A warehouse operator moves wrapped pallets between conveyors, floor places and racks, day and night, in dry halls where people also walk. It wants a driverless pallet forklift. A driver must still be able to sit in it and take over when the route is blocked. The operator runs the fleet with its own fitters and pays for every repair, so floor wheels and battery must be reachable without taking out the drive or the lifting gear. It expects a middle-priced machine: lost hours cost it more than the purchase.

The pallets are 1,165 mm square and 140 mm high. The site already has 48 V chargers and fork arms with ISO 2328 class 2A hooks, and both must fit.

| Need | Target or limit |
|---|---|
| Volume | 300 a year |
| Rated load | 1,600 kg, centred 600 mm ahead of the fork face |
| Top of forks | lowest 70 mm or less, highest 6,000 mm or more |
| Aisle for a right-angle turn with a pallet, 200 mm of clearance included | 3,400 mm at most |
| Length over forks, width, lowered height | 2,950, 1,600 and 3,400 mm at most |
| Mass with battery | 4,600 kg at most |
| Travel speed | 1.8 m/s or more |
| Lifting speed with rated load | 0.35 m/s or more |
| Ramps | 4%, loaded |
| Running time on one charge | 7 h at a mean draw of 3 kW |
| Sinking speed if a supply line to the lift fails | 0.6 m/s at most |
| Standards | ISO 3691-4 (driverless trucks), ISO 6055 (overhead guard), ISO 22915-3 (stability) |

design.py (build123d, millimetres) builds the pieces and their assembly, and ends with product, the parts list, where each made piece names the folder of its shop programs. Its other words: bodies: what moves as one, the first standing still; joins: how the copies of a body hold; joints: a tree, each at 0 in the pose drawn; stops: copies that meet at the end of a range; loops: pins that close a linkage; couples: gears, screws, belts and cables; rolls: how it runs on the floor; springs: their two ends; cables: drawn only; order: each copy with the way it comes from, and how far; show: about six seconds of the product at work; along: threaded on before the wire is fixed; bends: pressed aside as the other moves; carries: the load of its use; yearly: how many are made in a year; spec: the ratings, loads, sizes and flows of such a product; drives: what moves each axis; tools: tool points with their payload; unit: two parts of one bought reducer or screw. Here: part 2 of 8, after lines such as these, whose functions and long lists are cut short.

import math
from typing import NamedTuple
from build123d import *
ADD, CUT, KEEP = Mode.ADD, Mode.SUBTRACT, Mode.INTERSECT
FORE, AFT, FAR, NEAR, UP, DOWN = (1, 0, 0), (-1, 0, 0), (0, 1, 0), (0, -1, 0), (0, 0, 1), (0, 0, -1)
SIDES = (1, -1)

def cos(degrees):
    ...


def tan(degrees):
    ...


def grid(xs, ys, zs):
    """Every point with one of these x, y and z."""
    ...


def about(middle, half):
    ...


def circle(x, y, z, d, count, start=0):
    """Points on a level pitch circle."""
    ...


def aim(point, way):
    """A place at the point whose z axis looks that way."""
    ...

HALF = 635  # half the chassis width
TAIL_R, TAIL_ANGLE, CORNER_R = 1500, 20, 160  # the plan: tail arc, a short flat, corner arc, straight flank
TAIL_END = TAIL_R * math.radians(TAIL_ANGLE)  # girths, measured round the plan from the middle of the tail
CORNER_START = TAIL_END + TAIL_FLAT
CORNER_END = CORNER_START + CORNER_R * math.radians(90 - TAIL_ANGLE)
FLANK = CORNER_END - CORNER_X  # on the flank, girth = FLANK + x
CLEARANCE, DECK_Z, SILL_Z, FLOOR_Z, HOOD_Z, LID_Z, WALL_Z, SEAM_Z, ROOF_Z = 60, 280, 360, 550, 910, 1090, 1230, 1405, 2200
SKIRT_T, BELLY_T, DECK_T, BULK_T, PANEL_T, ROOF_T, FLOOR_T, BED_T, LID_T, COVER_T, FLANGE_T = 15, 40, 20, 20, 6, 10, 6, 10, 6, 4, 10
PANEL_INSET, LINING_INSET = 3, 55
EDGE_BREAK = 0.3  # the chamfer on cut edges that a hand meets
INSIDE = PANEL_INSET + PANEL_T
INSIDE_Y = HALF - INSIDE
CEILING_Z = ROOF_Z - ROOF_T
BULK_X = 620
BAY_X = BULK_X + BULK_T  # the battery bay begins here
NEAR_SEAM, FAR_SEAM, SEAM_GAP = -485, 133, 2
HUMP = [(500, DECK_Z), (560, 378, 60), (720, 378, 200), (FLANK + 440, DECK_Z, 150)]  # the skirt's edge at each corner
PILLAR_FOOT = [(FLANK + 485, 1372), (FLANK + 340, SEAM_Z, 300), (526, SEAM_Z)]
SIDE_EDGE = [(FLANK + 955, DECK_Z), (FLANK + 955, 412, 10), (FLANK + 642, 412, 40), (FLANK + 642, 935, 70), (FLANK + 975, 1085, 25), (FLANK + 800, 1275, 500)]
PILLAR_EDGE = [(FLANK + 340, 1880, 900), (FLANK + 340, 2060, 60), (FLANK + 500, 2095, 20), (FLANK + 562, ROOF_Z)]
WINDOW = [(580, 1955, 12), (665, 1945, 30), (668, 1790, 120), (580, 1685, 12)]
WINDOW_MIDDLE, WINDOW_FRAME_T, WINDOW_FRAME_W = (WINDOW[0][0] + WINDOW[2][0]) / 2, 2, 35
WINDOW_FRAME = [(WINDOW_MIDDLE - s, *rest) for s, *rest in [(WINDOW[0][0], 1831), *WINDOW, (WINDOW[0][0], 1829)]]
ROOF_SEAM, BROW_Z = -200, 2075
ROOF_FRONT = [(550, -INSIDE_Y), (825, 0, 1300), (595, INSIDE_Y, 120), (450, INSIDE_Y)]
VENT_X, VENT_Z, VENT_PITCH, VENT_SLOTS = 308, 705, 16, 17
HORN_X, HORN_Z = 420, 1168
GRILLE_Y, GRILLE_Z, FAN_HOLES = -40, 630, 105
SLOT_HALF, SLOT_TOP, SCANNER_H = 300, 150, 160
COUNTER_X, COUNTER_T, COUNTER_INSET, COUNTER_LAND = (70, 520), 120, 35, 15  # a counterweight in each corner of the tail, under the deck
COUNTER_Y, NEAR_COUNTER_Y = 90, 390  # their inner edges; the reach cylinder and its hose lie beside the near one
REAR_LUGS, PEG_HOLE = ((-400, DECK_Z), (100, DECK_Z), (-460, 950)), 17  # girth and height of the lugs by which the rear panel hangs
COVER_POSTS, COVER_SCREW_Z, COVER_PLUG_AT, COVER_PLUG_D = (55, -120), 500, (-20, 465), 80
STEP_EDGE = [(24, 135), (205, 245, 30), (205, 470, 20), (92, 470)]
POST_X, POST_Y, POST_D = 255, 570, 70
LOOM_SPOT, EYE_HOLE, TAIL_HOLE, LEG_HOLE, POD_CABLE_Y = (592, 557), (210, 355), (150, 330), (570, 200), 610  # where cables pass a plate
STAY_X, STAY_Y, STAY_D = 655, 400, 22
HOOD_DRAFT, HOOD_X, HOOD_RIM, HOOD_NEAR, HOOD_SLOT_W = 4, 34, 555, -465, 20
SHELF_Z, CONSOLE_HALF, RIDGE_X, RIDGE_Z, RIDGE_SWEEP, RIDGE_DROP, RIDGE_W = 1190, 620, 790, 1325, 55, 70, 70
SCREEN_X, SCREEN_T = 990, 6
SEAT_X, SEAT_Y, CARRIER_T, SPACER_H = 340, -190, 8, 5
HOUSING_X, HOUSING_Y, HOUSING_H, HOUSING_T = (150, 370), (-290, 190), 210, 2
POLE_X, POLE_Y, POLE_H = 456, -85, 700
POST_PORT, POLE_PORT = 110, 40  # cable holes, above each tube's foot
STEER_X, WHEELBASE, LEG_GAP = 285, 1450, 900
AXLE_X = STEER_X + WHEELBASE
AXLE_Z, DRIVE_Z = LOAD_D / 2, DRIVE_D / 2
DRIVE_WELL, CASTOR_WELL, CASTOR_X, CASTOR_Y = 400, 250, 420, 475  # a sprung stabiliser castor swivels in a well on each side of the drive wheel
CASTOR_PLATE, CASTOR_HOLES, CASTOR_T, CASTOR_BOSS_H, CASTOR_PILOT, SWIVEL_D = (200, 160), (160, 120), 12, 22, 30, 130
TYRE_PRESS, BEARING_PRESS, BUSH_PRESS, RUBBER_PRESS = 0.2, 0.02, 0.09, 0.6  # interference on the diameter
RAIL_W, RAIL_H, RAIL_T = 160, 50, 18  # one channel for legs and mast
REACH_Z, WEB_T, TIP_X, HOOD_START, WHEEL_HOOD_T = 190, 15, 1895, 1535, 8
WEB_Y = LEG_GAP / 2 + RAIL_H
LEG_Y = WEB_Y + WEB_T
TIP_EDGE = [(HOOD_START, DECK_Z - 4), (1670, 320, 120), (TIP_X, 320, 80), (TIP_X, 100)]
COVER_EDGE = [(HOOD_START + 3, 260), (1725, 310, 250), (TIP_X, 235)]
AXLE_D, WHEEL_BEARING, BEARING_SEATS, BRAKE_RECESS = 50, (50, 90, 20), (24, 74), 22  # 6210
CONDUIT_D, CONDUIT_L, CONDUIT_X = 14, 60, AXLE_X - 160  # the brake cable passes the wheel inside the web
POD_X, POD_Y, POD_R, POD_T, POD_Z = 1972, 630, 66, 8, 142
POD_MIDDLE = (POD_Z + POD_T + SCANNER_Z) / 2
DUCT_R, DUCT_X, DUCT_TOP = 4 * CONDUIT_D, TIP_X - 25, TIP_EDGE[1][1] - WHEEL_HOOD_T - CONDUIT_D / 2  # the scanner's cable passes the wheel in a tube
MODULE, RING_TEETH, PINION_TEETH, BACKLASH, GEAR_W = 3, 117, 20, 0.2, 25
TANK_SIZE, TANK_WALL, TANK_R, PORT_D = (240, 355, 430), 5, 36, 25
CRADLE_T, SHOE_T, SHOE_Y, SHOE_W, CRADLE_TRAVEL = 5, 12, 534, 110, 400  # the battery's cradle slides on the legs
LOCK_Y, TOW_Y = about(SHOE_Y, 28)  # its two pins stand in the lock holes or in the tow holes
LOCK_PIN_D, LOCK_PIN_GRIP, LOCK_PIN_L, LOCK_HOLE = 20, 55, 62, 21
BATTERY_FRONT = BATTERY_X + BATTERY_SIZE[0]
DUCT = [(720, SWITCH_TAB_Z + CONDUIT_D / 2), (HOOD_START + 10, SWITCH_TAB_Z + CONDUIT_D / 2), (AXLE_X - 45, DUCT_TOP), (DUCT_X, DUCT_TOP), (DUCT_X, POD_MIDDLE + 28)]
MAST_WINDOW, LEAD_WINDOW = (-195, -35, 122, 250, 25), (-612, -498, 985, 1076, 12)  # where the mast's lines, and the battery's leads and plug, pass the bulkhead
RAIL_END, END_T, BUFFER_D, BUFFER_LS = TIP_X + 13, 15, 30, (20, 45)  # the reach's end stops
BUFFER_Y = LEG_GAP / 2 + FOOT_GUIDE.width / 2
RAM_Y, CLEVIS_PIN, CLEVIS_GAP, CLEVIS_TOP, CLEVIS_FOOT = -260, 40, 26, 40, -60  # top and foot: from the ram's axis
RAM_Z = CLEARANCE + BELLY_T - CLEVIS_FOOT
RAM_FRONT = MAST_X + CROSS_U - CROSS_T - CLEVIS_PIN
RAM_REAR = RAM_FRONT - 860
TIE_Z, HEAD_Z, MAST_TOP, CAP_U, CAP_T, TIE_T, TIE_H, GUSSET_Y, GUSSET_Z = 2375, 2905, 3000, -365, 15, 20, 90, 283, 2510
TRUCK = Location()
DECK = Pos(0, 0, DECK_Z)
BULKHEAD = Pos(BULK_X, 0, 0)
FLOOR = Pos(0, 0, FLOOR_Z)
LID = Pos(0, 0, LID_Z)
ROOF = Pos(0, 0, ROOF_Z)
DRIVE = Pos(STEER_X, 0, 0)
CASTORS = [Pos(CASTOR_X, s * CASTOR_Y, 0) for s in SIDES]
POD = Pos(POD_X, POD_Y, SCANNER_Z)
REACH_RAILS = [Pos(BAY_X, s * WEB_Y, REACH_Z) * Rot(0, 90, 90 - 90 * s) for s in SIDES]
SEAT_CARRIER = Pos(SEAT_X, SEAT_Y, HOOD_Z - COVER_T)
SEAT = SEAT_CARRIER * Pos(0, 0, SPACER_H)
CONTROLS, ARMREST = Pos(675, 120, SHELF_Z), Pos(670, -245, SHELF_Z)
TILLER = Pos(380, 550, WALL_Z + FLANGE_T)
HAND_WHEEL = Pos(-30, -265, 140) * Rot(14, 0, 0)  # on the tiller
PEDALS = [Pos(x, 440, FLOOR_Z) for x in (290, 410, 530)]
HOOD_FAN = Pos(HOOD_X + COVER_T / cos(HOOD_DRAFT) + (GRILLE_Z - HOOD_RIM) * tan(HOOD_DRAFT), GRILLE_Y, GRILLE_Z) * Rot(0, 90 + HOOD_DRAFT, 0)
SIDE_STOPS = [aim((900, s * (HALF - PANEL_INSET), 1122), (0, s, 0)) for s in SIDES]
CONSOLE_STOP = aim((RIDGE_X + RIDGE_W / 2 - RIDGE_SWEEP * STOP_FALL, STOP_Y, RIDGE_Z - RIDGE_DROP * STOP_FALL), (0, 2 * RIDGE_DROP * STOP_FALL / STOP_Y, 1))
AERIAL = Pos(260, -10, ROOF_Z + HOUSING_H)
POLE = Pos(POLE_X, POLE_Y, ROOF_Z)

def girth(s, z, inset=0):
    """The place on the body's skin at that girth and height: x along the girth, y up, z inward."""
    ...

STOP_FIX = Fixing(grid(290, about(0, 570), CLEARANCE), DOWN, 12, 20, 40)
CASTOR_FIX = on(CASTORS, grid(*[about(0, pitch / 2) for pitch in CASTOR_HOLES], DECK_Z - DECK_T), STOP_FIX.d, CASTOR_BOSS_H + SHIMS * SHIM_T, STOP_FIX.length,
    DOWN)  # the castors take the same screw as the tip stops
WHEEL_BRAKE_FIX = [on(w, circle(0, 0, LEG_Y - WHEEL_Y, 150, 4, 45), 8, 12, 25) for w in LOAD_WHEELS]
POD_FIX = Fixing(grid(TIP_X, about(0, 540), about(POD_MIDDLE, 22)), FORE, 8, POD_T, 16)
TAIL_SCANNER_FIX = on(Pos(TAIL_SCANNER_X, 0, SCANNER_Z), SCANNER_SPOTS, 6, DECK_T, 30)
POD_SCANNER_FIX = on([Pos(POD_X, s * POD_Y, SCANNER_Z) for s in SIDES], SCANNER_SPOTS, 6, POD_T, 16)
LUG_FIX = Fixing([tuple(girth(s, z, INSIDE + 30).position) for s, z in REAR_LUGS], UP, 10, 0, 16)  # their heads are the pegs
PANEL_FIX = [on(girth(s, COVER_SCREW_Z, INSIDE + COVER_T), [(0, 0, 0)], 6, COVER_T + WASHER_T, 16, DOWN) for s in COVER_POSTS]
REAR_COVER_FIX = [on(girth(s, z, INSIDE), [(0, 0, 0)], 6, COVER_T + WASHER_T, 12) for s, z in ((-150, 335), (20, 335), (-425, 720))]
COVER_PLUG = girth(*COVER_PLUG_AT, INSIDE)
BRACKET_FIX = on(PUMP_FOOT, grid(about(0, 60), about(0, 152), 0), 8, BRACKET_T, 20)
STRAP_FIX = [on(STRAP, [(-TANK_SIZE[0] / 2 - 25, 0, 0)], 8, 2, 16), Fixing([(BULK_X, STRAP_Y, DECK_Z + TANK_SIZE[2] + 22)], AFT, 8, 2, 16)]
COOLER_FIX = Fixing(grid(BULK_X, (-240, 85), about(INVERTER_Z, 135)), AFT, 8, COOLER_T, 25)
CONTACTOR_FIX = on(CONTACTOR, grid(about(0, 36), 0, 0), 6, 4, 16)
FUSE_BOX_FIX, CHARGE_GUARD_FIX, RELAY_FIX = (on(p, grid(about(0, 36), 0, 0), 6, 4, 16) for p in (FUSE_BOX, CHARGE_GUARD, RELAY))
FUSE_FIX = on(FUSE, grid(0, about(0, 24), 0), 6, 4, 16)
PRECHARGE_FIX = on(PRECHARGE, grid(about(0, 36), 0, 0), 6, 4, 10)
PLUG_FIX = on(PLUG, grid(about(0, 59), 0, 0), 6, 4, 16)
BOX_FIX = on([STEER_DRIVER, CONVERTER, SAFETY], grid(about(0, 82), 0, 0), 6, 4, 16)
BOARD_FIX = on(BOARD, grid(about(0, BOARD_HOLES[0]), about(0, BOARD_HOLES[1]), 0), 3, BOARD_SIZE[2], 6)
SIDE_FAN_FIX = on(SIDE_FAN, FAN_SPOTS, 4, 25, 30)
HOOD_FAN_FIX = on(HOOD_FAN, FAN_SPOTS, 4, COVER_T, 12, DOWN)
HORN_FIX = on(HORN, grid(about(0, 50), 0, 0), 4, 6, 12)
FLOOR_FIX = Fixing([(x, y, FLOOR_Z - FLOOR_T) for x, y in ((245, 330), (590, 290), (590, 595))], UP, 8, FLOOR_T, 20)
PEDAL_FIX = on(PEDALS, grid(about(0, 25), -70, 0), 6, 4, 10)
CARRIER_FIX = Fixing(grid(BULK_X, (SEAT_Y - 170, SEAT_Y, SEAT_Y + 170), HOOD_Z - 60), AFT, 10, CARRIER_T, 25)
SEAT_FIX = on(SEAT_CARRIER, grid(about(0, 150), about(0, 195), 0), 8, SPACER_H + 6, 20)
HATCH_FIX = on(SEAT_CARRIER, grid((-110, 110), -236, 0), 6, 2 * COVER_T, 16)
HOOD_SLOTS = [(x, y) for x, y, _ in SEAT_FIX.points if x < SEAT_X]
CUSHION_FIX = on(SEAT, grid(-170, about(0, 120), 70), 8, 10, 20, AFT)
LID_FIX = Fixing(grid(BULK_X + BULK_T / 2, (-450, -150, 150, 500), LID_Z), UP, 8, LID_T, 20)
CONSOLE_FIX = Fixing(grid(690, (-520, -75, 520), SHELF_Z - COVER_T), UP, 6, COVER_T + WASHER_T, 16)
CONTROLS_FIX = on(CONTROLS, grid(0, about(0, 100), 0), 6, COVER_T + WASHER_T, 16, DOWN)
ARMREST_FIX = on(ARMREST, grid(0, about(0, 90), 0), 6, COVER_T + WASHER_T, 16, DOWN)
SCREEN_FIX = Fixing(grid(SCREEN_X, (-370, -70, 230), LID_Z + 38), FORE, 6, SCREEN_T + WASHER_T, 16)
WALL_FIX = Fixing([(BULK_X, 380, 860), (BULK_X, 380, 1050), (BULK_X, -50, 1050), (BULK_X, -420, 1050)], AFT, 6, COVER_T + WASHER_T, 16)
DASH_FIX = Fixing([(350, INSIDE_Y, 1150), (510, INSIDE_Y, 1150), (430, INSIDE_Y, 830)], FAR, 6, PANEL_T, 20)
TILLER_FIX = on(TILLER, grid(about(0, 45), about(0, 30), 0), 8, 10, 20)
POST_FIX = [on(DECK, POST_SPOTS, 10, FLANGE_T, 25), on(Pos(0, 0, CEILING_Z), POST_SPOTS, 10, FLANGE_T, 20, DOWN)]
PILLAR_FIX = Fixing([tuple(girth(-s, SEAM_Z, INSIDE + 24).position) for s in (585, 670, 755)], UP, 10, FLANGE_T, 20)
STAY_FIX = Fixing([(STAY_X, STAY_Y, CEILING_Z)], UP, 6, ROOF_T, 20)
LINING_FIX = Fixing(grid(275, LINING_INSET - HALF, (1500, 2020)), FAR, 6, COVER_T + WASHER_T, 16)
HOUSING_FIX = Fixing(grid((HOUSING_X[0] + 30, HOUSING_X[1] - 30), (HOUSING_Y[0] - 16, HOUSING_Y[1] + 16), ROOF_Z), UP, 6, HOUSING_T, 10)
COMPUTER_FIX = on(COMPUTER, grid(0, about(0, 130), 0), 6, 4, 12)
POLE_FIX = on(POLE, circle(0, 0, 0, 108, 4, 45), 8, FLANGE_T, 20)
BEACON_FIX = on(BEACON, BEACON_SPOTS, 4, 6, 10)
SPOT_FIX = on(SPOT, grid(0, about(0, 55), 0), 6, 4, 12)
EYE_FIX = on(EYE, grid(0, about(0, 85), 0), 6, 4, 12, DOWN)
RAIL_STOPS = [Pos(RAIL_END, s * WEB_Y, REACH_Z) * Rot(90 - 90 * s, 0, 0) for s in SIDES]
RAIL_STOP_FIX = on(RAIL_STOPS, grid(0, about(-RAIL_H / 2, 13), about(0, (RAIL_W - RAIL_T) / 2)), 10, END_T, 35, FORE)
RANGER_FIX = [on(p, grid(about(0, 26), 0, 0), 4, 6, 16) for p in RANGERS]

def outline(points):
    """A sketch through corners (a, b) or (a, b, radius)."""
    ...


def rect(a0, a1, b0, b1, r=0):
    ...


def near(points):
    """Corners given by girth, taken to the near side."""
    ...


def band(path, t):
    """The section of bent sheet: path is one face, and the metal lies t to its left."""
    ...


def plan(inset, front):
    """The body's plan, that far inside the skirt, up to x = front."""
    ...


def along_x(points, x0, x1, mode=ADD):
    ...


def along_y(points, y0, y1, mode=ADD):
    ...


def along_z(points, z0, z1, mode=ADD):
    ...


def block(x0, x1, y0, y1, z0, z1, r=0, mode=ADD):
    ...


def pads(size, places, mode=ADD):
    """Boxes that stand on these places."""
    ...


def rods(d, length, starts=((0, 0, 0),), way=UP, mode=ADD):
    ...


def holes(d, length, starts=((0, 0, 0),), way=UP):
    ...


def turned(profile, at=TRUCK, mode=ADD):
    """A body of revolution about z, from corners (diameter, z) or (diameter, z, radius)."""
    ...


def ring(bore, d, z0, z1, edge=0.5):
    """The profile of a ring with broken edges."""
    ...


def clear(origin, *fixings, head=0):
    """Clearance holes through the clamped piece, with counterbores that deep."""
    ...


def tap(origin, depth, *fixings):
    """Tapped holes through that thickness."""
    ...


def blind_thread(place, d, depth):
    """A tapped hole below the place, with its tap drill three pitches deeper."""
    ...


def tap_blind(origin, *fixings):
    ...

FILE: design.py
def sheet_rims(part):
    """The edges between a sheet's two sides and its cut faces, without those of round holes."""
    beside, rims, faces = {}, [], list(part.faces().sort_by(SortBy.AREA))
    for face in faces:
        for e in face.edges():
            beside.setdefault(e, []).append(face)
    for _ in SIDES:
        side = [faces.pop()]
        for face in side:
            for e, other in [(e, other) for e in face.edges() for other in beside[e] if other in faces and not e.is_closed]:
                if face.normal_at(e @ 0.5).get_angle(other.normal_at(e @ 0.5)) < 1:
                    side.append(faces.pop(faces.index(other)))
                else:
                    rims.append(e)
    return rims


def break_edges(part, edge):
    """Chamfers a sheet's cut edges; its blank, with edge=0, keeps them square."""
    if edge:
        chamfer(sheet_rims(part), edge)


def rolled(points, inset, t, openings=(), edge=0):
    """Sheet rolled to the body's plan, from corners (girth, z); its cut faces stand square to it, with that chamfer on both sides."""
    blank = outline(points)
    for opening in openings:
        blank -= outline(opening)
    core = wound(blank, inset + edge, t - 2 * edge)
    if edge:
        skin = wound(offset(blank, -edge, kind=Kind.INTERSECTION, mode=Mode.PRIVATE), inset, t)
        (sides, _, rims), (_, cuts, lands) = sheet_faces(skin, t), sheet_faces(core, t)
        chamfers = [Face.make_surface_from_curves(rim, min(lands, key=lambda land: (land @ 0.5 - rim @ 0.5).length)) for rim in rims]
        core = Solid(Shell([*sides, *cuts, *chamfers]))
    add(core)


def sheet_faces(solid, t):
    """The faces of a sheet's two sides, its cut faces, and the edges where they meet."""
    cuts = [face for face in solid.faces() if 2 * face.area < t * face.outer_wire().length]
    sides = [face for face in solid.faces() if face not in cuts]
    rims = {e for face in cuts for e in face.edges()}
    return sides, cuts, [e for face in sides for e in face.edges() if e in rims]


def wound(blank, inset, t):
    """A blank laid round the body's plan, zone by zone."""
    marks = [-9000, -CORNER_END, -CORNER_START, -TAIL_END, TAIL_END, CORNER_START, CORNER_END, 9000]
    with BuildPart(mode=Mode.PRIVATE) as p:
        for s0, s1, radius in zip(marks, marks[1:], (0, CORNER_R, 0, TAIL_R, 0, CORNER_R, 0)):
            middle = (s0 + s1) / 2
            zone = blank & outline(rect(s0, s1, 0, MAST_TOP))
            for face in zone.faces() if zone else ():
                face = face.moved(Pos(-middle, 0))
                solid = curved(face, radius, inset, t) if radius else Solid.extrude(face.moved(Pos(0, 0, inset)), Vector(0, 0, t))
                add(girth(middle, 0) * solid)
    return p.part


def curved(face, radius, inset, t):
    """A flat face wound round an axis along y that lies radius above it."""
    def fan(wire):
        rims = []
        for reach in (0.3 * radius, 1.1 * radius):
            edges = []
            for edge in wire.order_edges():
                box = edge.bounding_box().size
                steps = 1 if min(box.X, box.Y) < 1e-4 else 12
                spots = [edge @ (k / steps) for k in range(steps + 1)]
                spots = [Vector(reach * math.tan(p.X / radius), p.Y, radius - reach) for p in spots]
                edges.append(Edge.make_line(*spots) if steps == 1 else Edge.make_spline(spots, parameters=list(range(steps + 1))))
            rims.append(Wire(edges))
        return Solid.make_loft(rims, ruled=True)

    axis = Plane((0, 0, radius), x_dir=UP, z_dir=FAR)
    drum = Solid.make_cylinder(radius - inset, MAST_TOP, axis) - Solid.make_cylinder(radius - inset - t, MAST_TOP, axis)
    sheet = (drum & fan(face.outer_wire())).solid()
    for wire in face.inner_wires():
        sheet -= fan(wire)
    return sheet


def splines(size, play=0):
    """The section of a splined shaft, or with play that of its hub's bore."""
    root, d, width = (v + play for v in size)
    with BuildSketch(mode=Mode.PRIVATE) as section:
        Circle(root / 2)
        with PolarLocations(root / 2, 6):
            Rectangle(root / 2, width)
        Circle(d / 2, mode=KEEP)
    return section.sketch


def teeth(count, z0, z1):
    """An involute spur gear of 20 degrees, with a tooth on +x."""
    pitch = MODULE * count / 2
    base, root, tip = pitch * cos(20), pitch - 1.25 * MODULE, pitch + MODULE

    def flank(r, side):
        roll = math.acos(min(base / r, 1))
        angle = (math.pi * MODULE / 2 - BACKLASH) / (2 * pitch) + tan(20) - math.radians(20) - math.tan(roll) + roll
        return (r * math.cos(angle), side * r * math.sin(angle))

    start = max(base, root)
    radii = [start + (tip - start) * (k / 4) ** 1.5 for k in range(5)]
    with BuildSketch(mode=Mode.PRIVATE) as tooth:
        with BuildLine():
            for side in SIDES:
                Spline(*[flank(r, side) for r in radii])
            Line(flank(tip, 1), flank(tip, -1))
            Polyline(flank(start, 1), flank(root - 1, 1), flank(root - 1, -1), flank(start, -1))
        make_face()
    with BuildSketch(mode=Mode.PRIVATE) as wheel:
        Circle(root)
        with PolarLocations(0, count):
            add(tooth.sketch)
    extrude(Plane.XY.offset(z0) * wheel.sketch, z1 - z0, dir=UP)


# ---------------------------------------------------------------- skin: skirt, panels, guard


def make_skirt(edge=EDGE_BREAK):
    half = [*HUMP, (FLANK + BAY_X, DECK_Z), (FLANK + BAY_X, CLEARANCE)]
    with BuildPart() as p:
        rolled([*half, *near(half)[::-1]], 0, SKIRT_T, [rect(-SLOT_HALF, SLOT_HALF, CLEARANCE + BELLY_T, SLOT_TOP, 12)], edge)
    return p.part


def make_side_panel(edge=EDGE_BREAK):
    with BuildPart() as p:
        rolled(near([(-NEAR_SEAM, DECK_Z), *HUMP, *SIDE_EDGE, *PILLAR_FOOT, (505, 1250, 800), (-NEAR_SEAM, 1165)]), PANEL_INSET, PANEL_T, edge=edge)
        with BuildSketch(Plane.XZ.offset(INSIDE_Y)):
            with Locations((VENT_X, VENT_Z)), GridLocations(0, VENT_PITCH, 1, VENT_SLOTS):
                SlotOverall(90, 8)
            with Locations((HORN_X, HORN_Z)), PolarLocations(30, 4):
                SlotOverall(40, 10, rotation=90)
        extrude(amount=PANEL_T, mode=CUT)
        if edge:
            chamfer([e for face in p.faces().filter_by(Axis.Y) for slot in face.inner_wires() for e in slot.edges()], edge)
        holes(22.5, PANEL_T, [SIDE_STOPS[1].position], FAR)
        tap(TRUCK, PANEL_T, SIDE_FAN_FIX, HORN_FIX)
    return p.part


def make_rear_panel(edge=EDGE_BREAK):
    left, right = FAR_SEAM - SEAM_GAP, NEAR_SEAM + SEAM_GAP
    with BuildPart() as p:
        rolled([(left, DECK_Z), (left, SILL_Z), (-225, SILL_Z, 70), (-395, 800, 2000), (right + 6, 1135), (right, 1135), (right, DECK_Z)], PANEL_INSET, PANEL_T)
        tap(TRUCK, PANEL_T, *REAR_COVER_FIX)
        break_edges(p.part, edge)
    return p.part


def make_far_panel(edge=EDGE_BREAK):
    end = FLANK + BULK_X + BULK_T / 2 - SEAM_GAP / 2
    with BuildPart() as p:
        rolled([(FAR_SEAM, DECK_Z), *HUMP, (end, DECK_Z), (end, WALL_Z), (670, WALL_Z, 40), (500, 1050, 300), (445, SILL_Z, 25), (FAR_SEAM, SILL_Z)], PANEL_INSET,
            PANEL_T, edge=edge)
        clear(TRUCK, DASH_FIX)
    return p.part


def make_battery_panel(edge=EDGE_BREAK):
    start = BULK_X + BULK_T / 2 + SEAM_GAP / 2
    with BuildPart() as p:
        along_y([(start, DECK_Z), (955, DECK_Z), (925, 1000, 60), (975, 1085, 40), (900, WALL_Z, 160), (start, WALL_Z)], 0, PANEL_T)
        break_edges(p.part, edge)
        holes(22.5, PANEL_T, [SIDE_STOPS[0].position - Vector(0, INSIDE_Y, 0)], NEAR)
    return p.part


def make_panel_lug():
    with BuildPart() as p:
        along_y(rect(-20, 20, 0.2, 48), 0, FLANGE_T)
        holes(PEG_HOLE, FLANGE_T, [(0, 0, 30)], FAR)
    return p.part


def make_peg_lug():
    """Reaches across the seam from the side panel"""
    with BuildPart() as p:
        along_y([(-60, 1.25), (-28, 0.3), (-24, 3), (20, 3), (20, 48, 10), (-60, 48, 30)], -FLANGE_T, 0)
        holes(LUG_FIX.d, FLANGE_T, [(0, 0, 30)], NEAR)
    return p.part


def make_cover_post():
    with BuildPart() as p:
        block(-15, 15, DECK_Z - COVER_SCREW_Z, 15, 0.05, FLANGE_T + 0.05)
        holes(PANEL_FIX[0].d, FLANGE_T + 1)
    return p.part


def make_rear_cover():
    """The dark cover inside the sill, with the round grille of the motor bay's fan."""
    slots = [rect(GRILLE_Y - w, GRILLE_Y + w, GRILLE_Z + z - 5, GRILLE_Z + z + 5, 4) for z, w in ((-48, 32), (-32, 48), (-16, 56), (0, 58), (16, 56), (32, 48), (48, 32))]
    with BuildPart() as p:
        rolled([(FAR_SEAM - 6, 310), (FAR_SEAM - 6, 600, 20), (20, 715, 80), (-200, 715, 400), (-450, 880, 10), (-450, 310)], INSIDE, COVER_T, slots)
        turned(rect(0, COVER_PLUG_D, 0, 2 * COVER_T), COVER_PLUG, CUT)
        clear(TRUCK, *REAR_COVER_FIX, *PANEL_FIX)
    return p.part


def make_cover_plug():
    """Dished; the gear ring is greased through its hole."""
    d, back = COVER_PLUG_D + RUBBER_PRESS, COVER_T + 1
    with BuildPart() as p:
        turned([(0, 2), (d - 14, 2), (d - 4, -2, 3), (d + 6, -2, 1.5), (d + 10, 0), (d, 0), (d, back), (d + 1, back), (d - 4, back + 3), (0, back + 3)])
    return p.part


def make_guard_pillar(edge=EDGE_BREAK):
    with BuildPart() as p:
        rolled(near([*PILLAR_FOOT[::-1], *PILLAR_EDGE, (-ROOF_SEAM, ROOF_Z), (-ROOF_SEAM, BROW_Z), (PILLAR_FOOT[-1][0], 2050, 100)]), PANEL_INSET, PANEL_T,
            [near(WINDOW)], edge)
    return p.part


def make_window_frame():
    """Lines the pillar's window between the steel and the lining."""
    outside = band(WINDOW_FRAME, -WINDOW_FRAME_T / 2)[len(WINDOW_FRAME):]
    with BuildPart() as p:
        along_z(band(outside, -WINDOW_FRAME_T), 0, WINDOW_FRAME_W)
    return p.part


def make_pillar_lining():
    edge = [(560, HOOD_Z + 5), (FLANK + 550, HOOD_Z + 5, 10), (FLANK + 550, 1300, 40), (FLANK + 470, 1372, 40), (FLANK + 328, 1880, 900), (FLANK + 328, BROW_Z - 5),
        (560, BROW_Z - 5)]
    with BuildPart() as p:
        rolled(near(edge), LINING_INSET, COVER_T, [near([(s + 12, *rest) for s, *rest in WINDOW])])
        clear(TRUCK, LINING_FIX)
    return p.part


def make_pillar_flange(tapped=False):
    """The crescent inside the corner by which the guard is bolted to the body."""
    with BuildPart() as p:
        along_z(plan(INSIDE, 295), 0, FLANGE_T)
        along_z(plan(LINING_INSET - 3, 400), 0, FLANGE_T, CUT)
        block(0, 400, -HALF, -530, 0, FLANGE_T, mode=KEEP)
        if tapped:
            tap(Pos(0, 0, SEAM_Z - FLANGE_T), FLANGE_T, PILLAR_FIX)
        else:
            clear(Pos(0, 0, SEAM_Z), PILLAR_FIX)
    return p.part


def make_panel_flange():
    return make_pillar_flange(tapped=True)


def make_rear_rib():
    with BuildPart() as p:
        block(-4, 4, 0, CEILING_Z - SEAM_Z - 20, 0, LINING_INSET - INSIDE)
    return p.part


def make_front_rib():
    with BuildPart() as p:
        along_y(band([(457, 15), (328, 475, 900), (328, CEILING_Z - SEAM_Z)], 8), 0, LINING_INSET - INSIDE)
    return p.part


def make_lining_boss():
    with BuildPart() as p:
        rods(20, LINING_INSET - INSIDE, way=DOWN)
        blind_thread(TRUCK, LINING_FIX.d, 12)
    return p.part


def make_roof_band(edge=EDGE_BREAK):
    end = FLANK + ROOF_FRONT[-1][0]
    with BuildPart() as p:
        rolled([(ROOF_SEAM, BROW_Z), (450, 2118, 1500), (end, 2125), (end, ROOF_Z), (ROOF_SEAM, ROOF_Z)], PANEL_INSET, PANEL_T, edge=edge)
    return p.part


def make_roof_bow(edge=EDGE_BREAK):
    with BuildPart() as p:
        along_z(band([(ROOF_FRONT[0][0] + 1.1, 2.5 - INSIDE_Y), *ROOF_FRONT[1:]], -PANEL_T), -75, 0)
        break_edges(p.part, edge)
    return p.part


def make_roof_plate(edge=EDGE_BREAK):
    apex, far_corner, *_, near_corner = plan(INSIDE, BULK_X)
    with BuildPart() as p:
        along_z([apex, near_corner, *ROOF_FRONT[:-1], far_corner], -ROOF_T, 0)
        for sight in ([(405, 40), (650, 330), (670, 240), (465, 0)], [(540, 30), (680, 190), (695, 90), (545, -85)],
            [(550, -145), (698, 25), (690, -110), (520, -290), (405, -290)],
                      [(575, -300), (680, -180), (625, -370), (530, -470), (405, -470)], [(400, 160), (400, 337), (552, 515), (605, 400)],
                      [(400, 375), (400, 540), (540, 540)]):  # none is over 150 wide, to ISO 6055
            along_z([(x, y, 12) for x, y in sight], -ROOF_T, 0, CUT)
        break_edges(p.part, edge)
        holes(40, ROOF_T, [(POST_X, POST_Y, 0)], DOWN)
        holes(PORT_D, ROOF_T, [(*EYE_HOLE, 0)], DOWN)
        tap(ROOF, ROOF_T, POST_FIX[1], HOUSING_FIX, COMPUTER_FIX, POLE_FIX, BEACON_FIX, SPOT_FIX, EYE_FIX)
        clear(ROOF, STAY_FIX)
    return p.part


def make_roof_beam(edge=EDGE_BREAK):
    """The slanted beam under the roof."""
    with BuildPart() as p:
        along_y([(0, 0), (760, 0), (720, -60), (40, -60)], -5, 5)
        break_edges(p.part, edge)
    return p.part


def make_roof_rib(edge=EDGE_BREAK):
    """One under each bar between the roof's openings."""
    with BuildPart() as p:
        along_y([(-120, 0), (120, 0), (95, -45, 15), (-95, -45, 15)], -4, 4)
        break_edges(p.part, edge)
    return p.part


def make_post():
    with BuildPart() as p:
        rods(POST_D, CEILING_Z - DECK_Z - 2 * FLANGE_T)
        holes(POST_D - 10, CEILING_Z)
        holes(PORT_D, POST_D, [(0, 0, POST_PORT)], NEAR)  # the roof's wiring enters here
    return p.part


def make_post_flange():
    with BuildPart() as p:
        block(-62, 62, -43, 43, 0, FLANGE_T, 14)
        holes(50, FLANGE_T)
        clear(Pos(POST_X, POST_Y, DECK_Z), POST_FIX[0])
    return p.part


def make_slim_post():
    length = CEILING_Z - LID_Z - LID_T
    with BuildPart() as p:
        rods(STAY_D, length, way=DOWN)
        for end in (TRUCK, aim((0, 0, -length), DOWN)):
            blind_thread(end, STAY_FIX.d, 18)
    return p.part


def housing_edge():
    return [(HOUSING_Y[0], 0, 4), (HOUSING_Y[0], HOUSING_H - 25, 4), (HOUSING_Y[0] + 90, HOUSING_H, 4), (HOUSING_Y[1], HOUSING_H, 4), (HOUSING_Y[1], 0, 4)]


def make_roof_housing(edge=EDGE_BREAK):
    first, *crown, last = housing_edge()
    with BuildPart() as p:
        along_x(band([(first[0] - 28, HOUSING_T), (first[0], HOUSING_T, 2), *crown, (last[0], HOUSING_T, 2), (last[0] + 28, HOUSING_T)], -HOUSING_T), *HOUSING_X)
        holes(16, HOUSING_T, [AERIAL.position - ROOF.position], DOWN)
        clear(ROOF, HOUSING_FIX)
        break_edges(p.part, edge)
    return p.part


def make_housing_end(edge=EDGE_BREAK):
    """The notches let air and cables pass."""
    first, *crown, last = housing_edge()
    with BuildPart() as p:
        along_x([first[:2], *crown, last[:2]], 0, HOUSING_T)
        with BuildSketch(Plane.YZ):
            with Locations((-190, 60)), GridLocations(45, 20, 4, 2):
                SlotOverall(32, 8)
            with Locations((90, 0)):
                SlotOverall(130, 36)
        extrude(amount=HOUSING_T, mode=CUT)
        break_edges(p.part, edge)
    return p.part


def make_scanner_pole():
    with BuildPart() as p:
        rods(POST_D, POLE_H)
        holes(POST_D - 6, POLE_H)
        holes(PORT_D, POST_D, [(0, 0, POLE_PORT)], FAR)
    return p.part


def make_pole_flange():
    with BuildPart() as p:
        rods(136, FLANGE_T)
        holes(40, FLANGE_T)
        clear(POLE, POLE_FIX)
    return p.part


# ---------------------------------------------------------------- cab


def hood_form(wall, below=0):
    """The motor hood's shape before trimming, that far inside its skin."""
    def level(z, inset):
        edge = [(720, 140), (HOOD_X, 140, 100), (HOOD_X, -250, 900), (140, -560, 135), (330, -690)]
        inner = band(edge, inset)[len(edge):]
        return Plane.XY.offset(z) * outline([*inner, (inner[-1][0], inner[0][1])])

    shoulder, top, lean = HOOD_Z - 45, HOOD_Z - wall, wall / cos(HOOD_DRAFT)
    knee = shoulder - wall * 0.33
    with BuildPart(mode=Mode.PRIVATE) as p:
        at_knee = lean + (knee - HOOD_RIM) * tan(HOOD_DRAFT)
        loft([level(HOOD_RIM - below, lean - below * tan(HOOD_DRAFT)), level(knee, at_knee), level(top, at_knee + (top - knee) * tan(33))], ruled=True)
        fillet([e for e in p.edges() if e.bounding_box().size.Z < 0.01 and e.center().Z > knee - 1 and e.center().X < 700 and e.center().Y > -640], 14 - wall)
    return p.part


def make_motor_hood():
    """With the rear panel lifted off it slides out aft, its slots passing the seat's spacers; the seat stays on."""
    with BuildPart() as p:
        add(hood_form(0))
        add(hood_form(COVER_T, 10), mode=CUT)
        block(0, BULK_X - 2, HOOD_NEAR, 200, HOOD_RIM, HOOD_Z + 1, mode=KEEP)
        with Locations(*[HOOD_FAN * Pos(q) for d, count in ((48, 10), (76, 16), (104, 22)) for q in circle(0, 0, 0, d, count)]):
            Cylinder(10.5 / 2, 20, mode=CUT)
        with BuildSketch(Plane.XY.offset(HOOD_Z)):
            for x, y in HOOD_SLOTS:
                SlotCenterPoint((BULK_X, y), (x, y), HOOD_SLOT_W)
        extrude(amount=COVER_T + 1, both=True, mode=CUT)
        clear(TRUCK, HOOD_FAN_FIX, HATCH_FIX)
    return p.part


def make_service_lid():
    """Over filler and filter; it is lifted out on edge behind the seat. Its two thumb screws also hold the hood"""
    rear, front, far, wall = 160, 560, SEAT_Y - 219, LINING_INSET + 2 * COVER_T - HALF
    with BuildPart() as p:
        along_z([(rear, far, 8), (front, far, 8), (front, wall, 8), (rear, wall, 75)], 0, COVER_T)
        clear(Pos(0, 0, HOOD_Z), HATCH_FIX)
    return p.part


def make_thumb_screw(fixing, d, height):
    with BuildPart() as p:
        turned([(0, -fixing.length), (fixing.d, -fixing.length), (fixing.d, 0), (22, 0), (22, height / 2), (d, height / 2), (d, height, 2), (0, height)])
        holes(d / 4, height / 2, circle(0, 0, height / 2, 1.1 * d, 7))
    return p.part


def console_edge(y):
    """The console's section: shelf, a ridge that sweeps back and down toward both flanks, and the slope over the battery."""
    fall = (y / CONSOLE_HALF) ** 2
    x, z = RIDGE_X - RIDGE_SWEEP * fall, RIDGE_Z - RIDGE_DROP * fall
    return [(568, LID_Z - 10), (580, SHELF_Z, 25), (x - 18, SHELF_Z, 16), (x, z, 16), (x + RIDGE_W, z, 25), (972, LID_Z + 50, 25), (978, LID_Z - 10)]


def make_console():
    with BuildPart() as p:
        loft([Plane.XZ.offset(-y) * outline(band(console_edge(y), -COVER_T)) for y in (-CONSOLE_HALF - 40, 0, CONSOLE_HALF + 40)])
        block(500, 1100, -CONSOLE_HALF, CONSOLE_HALF, LID_Z + LID_T + 1, RIDGE_Z + 10, mode=KEEP)
        holes(STAY_D + 2, 20, [(STAY_X, STAY_Y, SHELF_Z - 10), CONTROLS.position - Vector(0, 0, 10)])
        with Locations(CONSOLE_STOP):
            Cylinder(22.5 / 2, 20, mode=CUT)
        clear(TRUCK, CONSOLE_FIX, CONTROLS_FIX, ARMREST_FIX)
    return p.part

def dash_form(wall):
    """The knee bolster in front of the driver, that far inside its skin; the post stands in its notch."""
    def inside(corners):
        return band([corners[-1], *corners, corners[0]], wall)[len(corners) + 3:-1]

    with BuildPart(mode=Mode.PRIVATE) as p:
        along_z(inside([(555, 400), (562, INSIDE_Y, 20), (300, INSIDE_Y, 20), (296, 528, 36), (214, 528, 36), (210, 610, 30), (140, 580, 40), (74, 400)]), 600, 1300)
        along_x(inside([(700, 690), (700, WALL_Z - 2), (478, WALL_Z - 2, 50), (448, 1110, 300), (465, 880, 250), (560, 740, 80)]), 0, BULK_X, KEEP)
        fillet([e for e in p.edges() if e.geom_type != GeomType.LINE or not (abs((e % 0).Z) > 0.9999 or abs((e % 0).X) > 0.9999 and 529 - wall < e.center().Y < 620 or abs((e % 0).X) > 0.9999 and e.center().Y < 527 - wall)], 14 - wall)
    return p.part


def make_dash():
    with BuildPart() as p:
        add(dash_form(0))
        add(dash_form(TANK_WALL), mode=CUT)
        holes(9, TANK_WALL + 2, DASH_FIX.points, NEAR)
        holes(16, 30, [TILLER.position], DOWN)
        holes(16, 30, [TILLER.position + Vector(165, 0, -240)], FORE)
    return p.part


def make_wall_lining():
    with BuildPart() as p:
        along_x([(440, 780, 20), (440, LID_Z - 3), (-495, LID_Z - 3), (-495, 1010, 20), (40, 1010, 600)], -COVER_T, 0)
        clear(BULKHEAD, WALL_FIX)
    return p.part


def make_kick_lining():
    with BuildPart() as p:
        rolled(rect(500, FLANK + BULK_X - 8, FLOOR_Z + 2, 716, 8), INSIDE, 3)
    return p.part


def make_screen():
    with BuildPart() as p:
        along_x([(-480, 20, 10), (360, 20, 10), (340, 300, 90), (-60, 410, 1200), (-440, 425, 150)], 0, SCREEN_T)
        holes(8, SCREEN_T, [(0, y, z - LID_Z) for _, y, z in SCREEN_FIX.points], FORE)  # with room to grow
    return p.part


def make_battery_lid(edge=EDGE_BREAK):
    with BuildPart() as p:
        along_y(band([(565, 0), (SCREEN_X, 0, 2 * LID_T), (SCREEN_X, 55)], LID_T), -CONSOLE_HALF, CONSOLE_HALF)
        holes(PORT_D, LID_T, [(*LOOM_SPOT, 0)])
        clear(LID, LID_FIX)
        holes(STAY_FIX.d, LID_T, [(STAY_X, STAY_Y, 0)])
        holes(CONSOLE_FIX.d, LID_T, [(x, y, 0) for x, y, _ in CONSOLE_FIX.points])
        tap(LID, LID_T, SCREEN_FIX)
        break_edges(p.part, edge)
    return p.part


def floor_edge():
    front, far = BULK_X - 2, INSIDE_Y - 5
    return [(STEP_EDGE[0][0] + 12, 142), *STEP_EDGE[1:], (125, 550, 10), (205, 550), (205, 520, 10), (305, 520, 10), (305, far), (front, far), (front, 142)]


def make_floor_plate(edge=EDGE_BREAK):
    with BuildPart() as p:
        along_z(floor_edge(), -FLOOR_T, 0)
        holes(PORT_D, FLOOR_T, [(*LOOM_SPOT, 0), *[(q.position.X, q.position.Y, 0) for q in PEDALS]], DOWN)
        clear(FLOOR, FLOOR_FIX)
        tap(FLOOR, FLOOR_T, PEDAL_FIX)
        break_edges(p.part, edge)
    return p.part


def make_floor_mat():
    with BuildPart() as p:
        along_z([(90, 150, 3), (215, 235, 20), (225, 305, 10), (270, 305, 10), (270, 350, 10), (570, 350, 10), (570, 150, 10)], 0, 4)
    return p.part


def make_step_riser(edge=EDGE_BREAK):
    with BuildPart() as p:
        along_z(band(STEP_EDGE, -3), 0, FLOOR_Z - FLOOR_T - SILL_Z)
        break_edges(p.part, edge)
    return p.part


def make_step_tread(edge=EDGE_BREAK):
    with BuildPart() as p:
        along_z([(20, 130), (32, 130), (214, 240, 30), (214, 480, 20), (90, 480), (42, 305, 1200)], -4, 0)
        break_edges(p.part, edge)
    return p.part


def make_step_mat():
    with BuildPart() as p:
        along_z([(30, 152, 4), (195, 252, 20), (195, 460, 15), (92, 460, 4), (49, 305, 900)], 0, 4)
    return p.part


def make_floor_pillar():
    with BuildPart() as p:
        rods(25, FLOOR_Z - FLOOR_T - DECK_Z, way=DOWN)
        tap_blind(Pos(FLOOR_FIX.points[0]), FLOOR_FIX)
    return p.part


def make_seat_carrier():
    """Reaches over the motors from the bulkhead"""
    front, half = BULK_X - SEAT_X, 240
    with BuildPart() as p:
        along_x(band([(-half - 30, -75), (-half - 30, 0, 20), (half, 0, 20), (half, -75)], -CARRIER_T), -175, front - 30)
        along_y(band([(0, 0), (front, 0, 20), (front, -85)], -CARRIER_T), 30 - half, half - 30)
        tap(SEAT_CARRIER, CARRIER_T, SEAT_FIX, HATCH_FIX, CHARGE_GUARD_FIX, PRECHARGE_FIX)
        clear(SEAT_CARRIER, CARRIER_FIX)
    return p.part


def make_seat_suspension():
    with BuildPart() as p:
        block(-170, 170, -215, 215, 0, 6, 20)
        for k in range(5):
            block(-160 + 8 * (k % 2), 160 - 8 * (k % 2), -180 + 8 * (k % 2), 180 - 8 * (k % 2), 6 + 10 * k, 16 + 10 * k, 30)
        block(-170, 170, -180, 180, 56, 85, 20)
        clear(SEAT, SEAT_FIX)
        tap(SEAT, 14, CUSHION_FIX)
    return p.part


def make_seat():
    back = [(130, 195, -275, -150), (260, 208, -290, -150), (400, 200, -315, -195), (520, 150, -340, -250), (640, 122, -360, -285), (710, 112, -366, -305)]  # z, half width, rear, front
    wings = [(180, 18, -230, -140), (270, 32, -250, -95), (370, 30, -275, -115), (450, 16, -290, -205)]
    with BuildPart() as p:
        along_x([(-230, 85), (280, 85, 35), (280, 190, 45), (-20, 165, 500), (-230, 180)], -215, 215)
        fillet(p.faces().sort_by(Axis.X)[0].edges() + p.faces().sort_by(Axis.X)[-1].edges(), 28)
        loft([Plane.XY.offset(z) * outline(rect(-half, half, y0, y1, 28)) for z, half, y0, y1 in back])
        for x in about(0, 168):
            loft([Plane.XY.offset(z) * outline(rect(x - half, x + half, y0, y1, half - 2)) for z, half, y0, y1 in wings])
        rods(12, 40, grid(about(0, 50), -335, 700))
        with BuildPart() as headrest:
            along_x([(-368, 722, 25), (-280, 722, 30), (-290, 845, 35), (-372, 845, 30)], -105, 105)
            fillet(headrest.faces().sort_by(Axis.X)[0].edges() + headrest.faces().sort_by(Axis.X)[-1].edges(), 20)
        block(-180, -170, -170, 170, 56, 100)
        turned([(0, 0), (52, 0), (48, 18, 5), (0, 18)], aim((-213, -170, 135), AFT))  # the backrest's knob
        along_x([(150, 112, 6), (250, 118, 6), (250, 136, 6), (150, 136, 6)], -226, -213)  # the weight lever
        clear(SEAT, CUSHION_FIX)
    return p.part


def make_tiller_bracket(edge=EDGE_BREAK):
    with BuildPart() as p:
        wall = HALF - PANEL_INSET - TILLER.position.Y
        along_z([(-58, -45, 5), (58, -45, 20), (170, wall - 25, 20), (170, wall, 5), (-70, wall, 5)], -FLANGE_T, 0)
        holes(16, FLANGE_T, way=DOWN)
        tap(TILLER, FLANGE_T, TILLER_FIX)
        break_edges(p.part, edge)
    return p.part


def make_tiller():
    """The steering arm with its sensor pod."""
    with BuildPart() as p:
        block(-58, 58, -45, 45, 0, 10, 10)
        along_x([(35, 10), (25, 75, 40), (-150, 150, 30), (-170, 95), (-40, 45, 30), (-35, 10)], -32, 32)
        with BuildPart() as pod:
            extrude(HAND_WHEEL * outline(rect(-105, 105, -120, 125, 70)), -60)
            fillet([e for f in pod.faces().sort_by(SortBy.AREA)[-2:] for e in f.edges()], 18)
        with Locations(HAND_WHEEL):
            Cylinder(10.05, 60, mode=CUT)
        clear(TILLER, TILLER_FIX)
    return p.part


def make_hand_wheel():
    with BuildPart() as p:
        turned([(0, -30), (20, -30), (20, 0.2), (70, 0.2), (60, 30, 8), (0, 30)])
        turned(rect(150, 200, 10, 34, 8))
        pads((70, 28, 6), [Rot(0, 0, angle) * Pos(50, 0, 19) for angle in (90, 210, 330)])
        turned([(0, 25), (8, 25), (8, 42), (40, 52, 6), (36, 70, 8), (0, 70)], Pos(0, 87.5, 0))
    return p.part


def make_controls():
    """Display, keypad and four finger levers."""
    head = Pos(0, 105, 72) * Rot(38, 0, 0)
    with BuildPart() as p:
        block(-75, 75, -160, 160, 0, 50, 45)
        fillet(p.edges().group_by(Axis.Z)[-1], 16)
        extrude(head * outline(rect(-78, 78, -55, 65, 22)), 30, both=True)
        pads((75, 50, 3), [head * Pos(-28, 12, 28)], CUT)
        pads((11, 11, 3), [head * Pos(q) for q in grid((26, 41, 56), (-15, 0, 15, 30), 30)])
        pads((14, 9, 3), [head * Pos(q) for q in grid((-50, -28, -6), -24, 30)])
        pads((8, 8, 26), grid(range(-48, 49, 32), -15, 48))
        pads((24, 30, 10), grid(range(-48, 49, 32), -15, 74))
        tap(CONTROLS, 12, CONTROLS_FIX)
    return p.part


def make_armrest():
    with BuildPart() as p:
        block(-72, 72, -135, 135, 0, 48, 30)
        fillet(p.edges().group_by(Axis.Z)[-1], 18)
        tap(ARMREST, 12, ARMREST_FIX)
    return p.part


def make_pedal():
    with BuildPart() as p:
        block(-40, 40, -82, 65, 0, 4, 8)
        along_x([(-55, 4), (60, 4), (60, 40), (72, 62), (66, 72), (-55, 18)], -36, 36)
        pads((64, 6, 4), [Pos(0, -55, 17) * Rot(24, 0, 0) * Pos(0, s, 0) for s in range(20, 121, 20)])
        clear(PEDALS[0], PEDAL_FIX)
    return p.part


def make_stop_button():
    with BuildPart() as p:
        turned([(0, -40), (22, -40), (22, 0), (30, 0), (30, 8), (20, 8), (20, 13), (40, 13), (40, 24, 7), (0, 26)])
    return p.part


def make_button_nut():
    with BuildPart() as p:
        turned(ring(22, 29, -6, 0))
    return p.part


# ---------------------------------------------------------------- frame and legs


def make_belly_plate(edge=EDGE_BREAK):
    with BuildPart() as p:
        along_z(plan(SKIRT_T, BULK_X), 0, BELLY_T)
        holes(DRIVE_WELL, BELLY_T, [(STEER_X, 0, 0)])
        holes(CASTOR_WELL, BELLY_T, [c.position for c in CASTORS])
        block(-10, STEER_X, -70, 70, 0, BELLY_T, mode=CUT)
        block(STEER_X - 180, STEER_X + 180, -215, 0, 0, BELLY_T, 40, CUT)  # on the jack, the drive wheel is unbolted and dropped out here
        tap_blind(Pos(0, 0, CLEARANCE), STOP_FIX)
        break_edges(p.part, edge)
    return p.part


def make_counterweight():
    """Fills the far corner, and runs forward between the wells of drive wheel and castor"""
    room = CASTOR_WELL / 2 + COUNTER_LAND
    with BuildPart() as p:
        along_z(plan(COUNTER_INSET, BULK_X), 0, COUNTER_T)
        block(*COUNTER_X, COUNTER_Y, HALF, 0, COUNTER_T, mode=KEEP)
        block(CASTOR_X - room, CASTOR_X + CASTOR_WELL, CASTOR_Y - room, CASTOR_Y + 2 * CASTOR_WELL, 0, COUNTER_T, room, CUT)
        holes(DRIVE_WELL + 2 * COUNTER_LAND, COUNTER_T, [DRIVE.position])
    return p.part


def make_near_counterweight():
    """Fills the near corner behind the castor's well"""
    with BuildPart() as p:
        along_z(plan(COUNTER_INSET, CASTOR_X - CASTOR_WELL / 2 - COUNTER_LAND), 0, COUNTER_T)
        block(*COUNTER_X, -HALF, -NEAR_COUNTER_Y, 0, COUNTER_T, mode=KEEP)
    return p.part


def make_deck():
    with BuildPart() as p:
        along_z(plan(SKIRT_T, BULK_X), -DECK_T, 0)
        holes(380, DECK_T, [(STEER_X, 0, 0)], DOWN)
        block(STEER_X - 160, STEER_X + 160, -145, 0, -DECK_T, 0, 20, CUT)
        holes(40, DECK_T, [(RAM_REAR, RAM_Y, 0), (*TAIL_HOLE, 0)], DOWN)
        block(520, 606, -215, 215, -DECK_T, 0, 25, CUT)
        block(534, 574, 478, 562, -DECK_T, 0, 10, CUT)
        tap(DECK, DECK_T, LUG_FIX, BRACKET_FIX, STRAP_FIX[0])
        holes(CASTOR_PILOT + 0.5, DECK_T, [c.position for c in CASTORS], DOWN)
        tap(DECK, DECK_T, BOX_FIX, POST_FIX[0], CASTOR_FIX)
        clear(DECK, TAIL_SCANNER_FIX)
    return p.part


def window(sizes, inset=0):
    y0, y1, z0, z1, r = sizes
    return rect(y0 + inset, y1 - inset, z0 + inset, z1 - inset, r - inset)


def make_edge_trim(sizes):
    with BuildPart() as p:
        along_x(window(sizes, -RUBBER_PRESS / 2), 0, BULK_T)
        along_x(window(sizes, -5), BULK_T, BULK_T + 3)
        along_x(window(sizes, 3), 0, BULK_T + 3, CUT)
    return p.part


def make_bulkhead(edge=EDGE_BREAK):
    half = [(HALF - SKIRT_T, CLEARANCE), (HALF - SKIRT_T, DECK_Z), (INSIDE_Y, DECK_Z), (INSIDE_Y, LID_Z)]
    with BuildPart() as p:
        along_x([*half, *near(half)[::-1]], 0, BULK_T)
        holes(100, BULK_T, [(0, RAM_Y, RAM_Z)], FORE)
        holes(40, BULK_T, grid(0, about(0, LEG_HOLE[0]), LEG_HOLE[1]), FORE)  # into the legs
        for sizes in (MAST_WINDOW, LEAD_WINDOW):
            along_x(window(sizes), 0, BULK_T, CUT)
        holes(8, BULK_T, grid(0, about(0, BUFFER_Y), REACH_Z), FORE)  # M8, for the rear buffers
        tap(BULKHEAD, BULK_T, COOLER_FIX, CARRIER_FIX, CONTACTOR_FIX, FUSE_FIX, FUSE_BOX_FIX, PLUG_FIX, RELAY_FIX, WALL_FIX, STRAP_FIX[1])
        tap_blind(BULKHEAD, LID_FIX, RANGER_FIX[0])
        for _, y, z in BOARD_FIX.points:
            blind_thread(aim((0, y, z), AFT), BOARD_FIX.d, 7)
        break_edges(p.part, edge)
    return p.part


def make_battery_bed():
    with BuildPart() as p:
        block(0, BATTERY_FRONT - BAY_X, -INSIDE_Y, INSIDE_Y, 0, BED_T)
        holes(50, BED_T, [(RAM_FRONT - BAY_X, RAM_Y, 0)])
        for y in about(0, SHOE_Y):  # these lanes guide the cradle's shoes
            block(25, BATTERY_FRONT, y - SHOE_W / 2 - 2, y + SHOE_W / 2 + 2, 0, BED_T, 8, CUT)
    return p.part


def channel(length):
    """The rail section along z: the web's back on y = 0, the flanges toward -y."""
    half = [(RAIL_W / 2, 0), (RAIL_W / 2, -RAIL_H), (RAIL_W / 2 - RAIL_T, -RAIL_H), (RAIL_W / 2 - RAIL_T, -RAIL_T)]
    along_z([*half, *near(half)[::-1]], 0, length)


def make_reach_rail():
    with BuildPart() as p:
        channel(RAIL_END - BAY_X)
        tap_blind(REACH_RAILS[0], RAIL_STOP_FIX)
    return p.part


def make_rail_stop():
    """Closes a reach rail once the mast is in"""
    with BuildPart() as p:
        along_x(rect(-RAIL_H - 2, 2, -RAIL_W / 2 - 6, RAIL_W / 2 + 6, 8), 0, END_T)
        holes(8, END_T, [(0, BUFFER_Y - WEB_Y, 0)], FORE)
        clear(RAIL_STOPS[0], RAIL_STOP_FIX)
    return p.part


def make_buffer(length):
    with BuildPart() as p:
        turned([(0, -12), (8, -12), (8, 0), (BUFFER_D, 0), (BUFFER_D, length, 4), (0, length)])
    return p.part


def from_axle(points):
    return [(x - AXLE_X, *rest) for x, *rest in points]


def make_leg_web(edge=EDGE_BREAK):
    top = DECK_Z - FLANGE_T
    with BuildPart() as p:
        along_y(from_axle([(BAY_X, CLEARANCE), (BAY_X, top), (HOOD_START, top), *TIP_EDGE, (TIP_X - 25, CLEARANCE)]), 0, WEB_T)
        holes(AXLE_D + 0.4, WEB_T, [(0, 0, AXLE_Z)], FAR)
        along_y(rect(CONDUIT_X - AXLE_X - 60, -72, *about(AXLE_Z, -CONDUIT_D / 2 - 0.2), 6), 0, WEB_T, CUT)
        tap(Pos(AXLE_X, WEB_Y, 0), WEB_T, WHEEL_BRAKE_FIX[0])
        break_edges(p.part, edge)
    return p.part


def make_brake_conduit():
    with BuildPart() as p:
        rods(CONDUIT_D, CONDUIT_L)
        holes(CONDUIT_D - 4, CONDUIT_L)
    return p.part


def make_scanner_conduit():
    """Welded under the wheel hood, 13 off the tyre; it runs from near the bulkhead to the hood's grommet"""
    with BuildPart() as p:
        with BuildLine(Plane.XZ) as way:
            FilletPolyline(*from_axle(DUCT), radius=DUCT_R)
        with BuildSketch(Plane((DUCT[0][0] - AXLE_X, 0, DUCT[0][1]), z_dir=FORE)):
            Circle(CONDUIT_D / 2)
            Circle(CONDUIT_D / 2 - 2, mode=CUT)
        sweep(path=way.wire())
    return p.part


def make_conduit_bush():
    """Its rounded mouth keeps the cable off the tube's cut edge; its shank is knurled"""
    shank = CONDUIT_D - 4 + 0.08
    with BuildPart() as p:
        turned([(8.5, -8), (shank - 0.6, -8), (shank, -7), (shank, 0), (CONDUIT_D, 0), (CONDUIT_D, 3), (7.5, 3, 2), (7.5, -6)])
    return p.part


def make_leg_shell(edge=EDGE_BREAK):
    half = (HOOD_START - BAY_X) / 2
    with BuildPart() as p:
        along_x(band([(LEG_GAP / 2 - HALF, DECK_Z), (0, DECK_Z, 22), (0, CLEARANCE, 22), (LEG_Y - HALF, CLEARANCE)], -FLANGE_T), -half, half)
        holes(LOCK_HOLE, FLANGE_T, [(0, LOCK_Y - HALF, DECK_Z)], DOWN)
        holes(40, FLANGE_T, [(0, LOCK_Y - HALF, CLEARANCE)])  # the lock switch goes in here
        break_edges(p.part, edge)
    return p.part


def make_wheel_hood(edge=EDGE_BREAK):
    with BuildPart() as p:
        along_y(from_axle(band(TIP_EDGE, -WHEEL_HOOD_T)), 0, HALF - LEG_Y)
        for y in (POD_FIX.points[0][1] - LEG_Y, HALF - POD_FIX.points[0][1]):  # tapped for either leg
            holes(POD_FIX.d, WHEEL_HOOD_T, [(TIP_X - AXLE_X, y, z) for _, _, z in POD_FIX.points[:2]], AFT)
            holes(PORT_D, WHEEL_HOOD_T, [(TIP_X - AXLE_X, y, POD_MIDDLE)], AFT)
        break_edges(p.part, edge)
    return p.part


def make_hood_cheek():
    inner = band(TIP_EDGE, -WHEEL_HOOD_T)[len(TIP_EDGE):]
    with BuildPart() as p:
        along_y(from_axle(inner), 0, PANEL_T)
        along_y(from_axle([*[(x, z + 1, *r) for x, z, *r in COVER_EDGE], (TIP_X, 400), (HOOD_START, 400)]), 0, PANEL_T, KEEP)
    return p.part


def make_wheel_cover(side=1, edge=EDGE_BREAK):
    with BuildPart() as p:
        along_y(from_axle([(HOOD_START + 3, CLEARANCE), *COVER_EDGE, (TIP_X, 125), (TIP_X - 35, CLEARANCE, 15)]), *sorted((0, side * PANEL_T)))
        block(TIP_X - WHEEL_HOOD_T - 1 - AXLE_X, 200, -10, 10, 0, 400, mode=CUT)
        turned([(0, 0), (9, 0), (9, PANEL_T - 4.5), (18, PANEL_T), (0, PANEL_T)], aim((0, 0, AXLE_Z), (0, side, 0)), CUT)
        break_edges(p.part, edge)
    return p.part


def make_near_wheel_cover(edge=EDGE_BREAK):
    return make_wheel_cover(-1, edge=edge)


def make_pod_plate(lower=False, edge=EDGE_BREAK):
    """The scanner pod's plates run back beside the wheel as fenders."""
    back, flank = TIP_X - POD_X, HALF + 2 - POD_Y
    with BuildPart() as p:
        along_z([(back, -72), (72, -72, 70), (72, 72, 70), (-150, 72, 600), (-400, flank + 14, 6), (-400, flank), (back, flank)], 0, POD_T)
        if lower:
            block(-44, 44, -44, 44, 0, POD_T, 8, CUT)
        else:
            clear(POD, POD_SCANNER_FIX)
        break_edges(p.part, edge)
    return p.part


def make_pod_sole(edge=EDGE_BREAK):
    return make_pod_plate(lower=True, edge=edge)
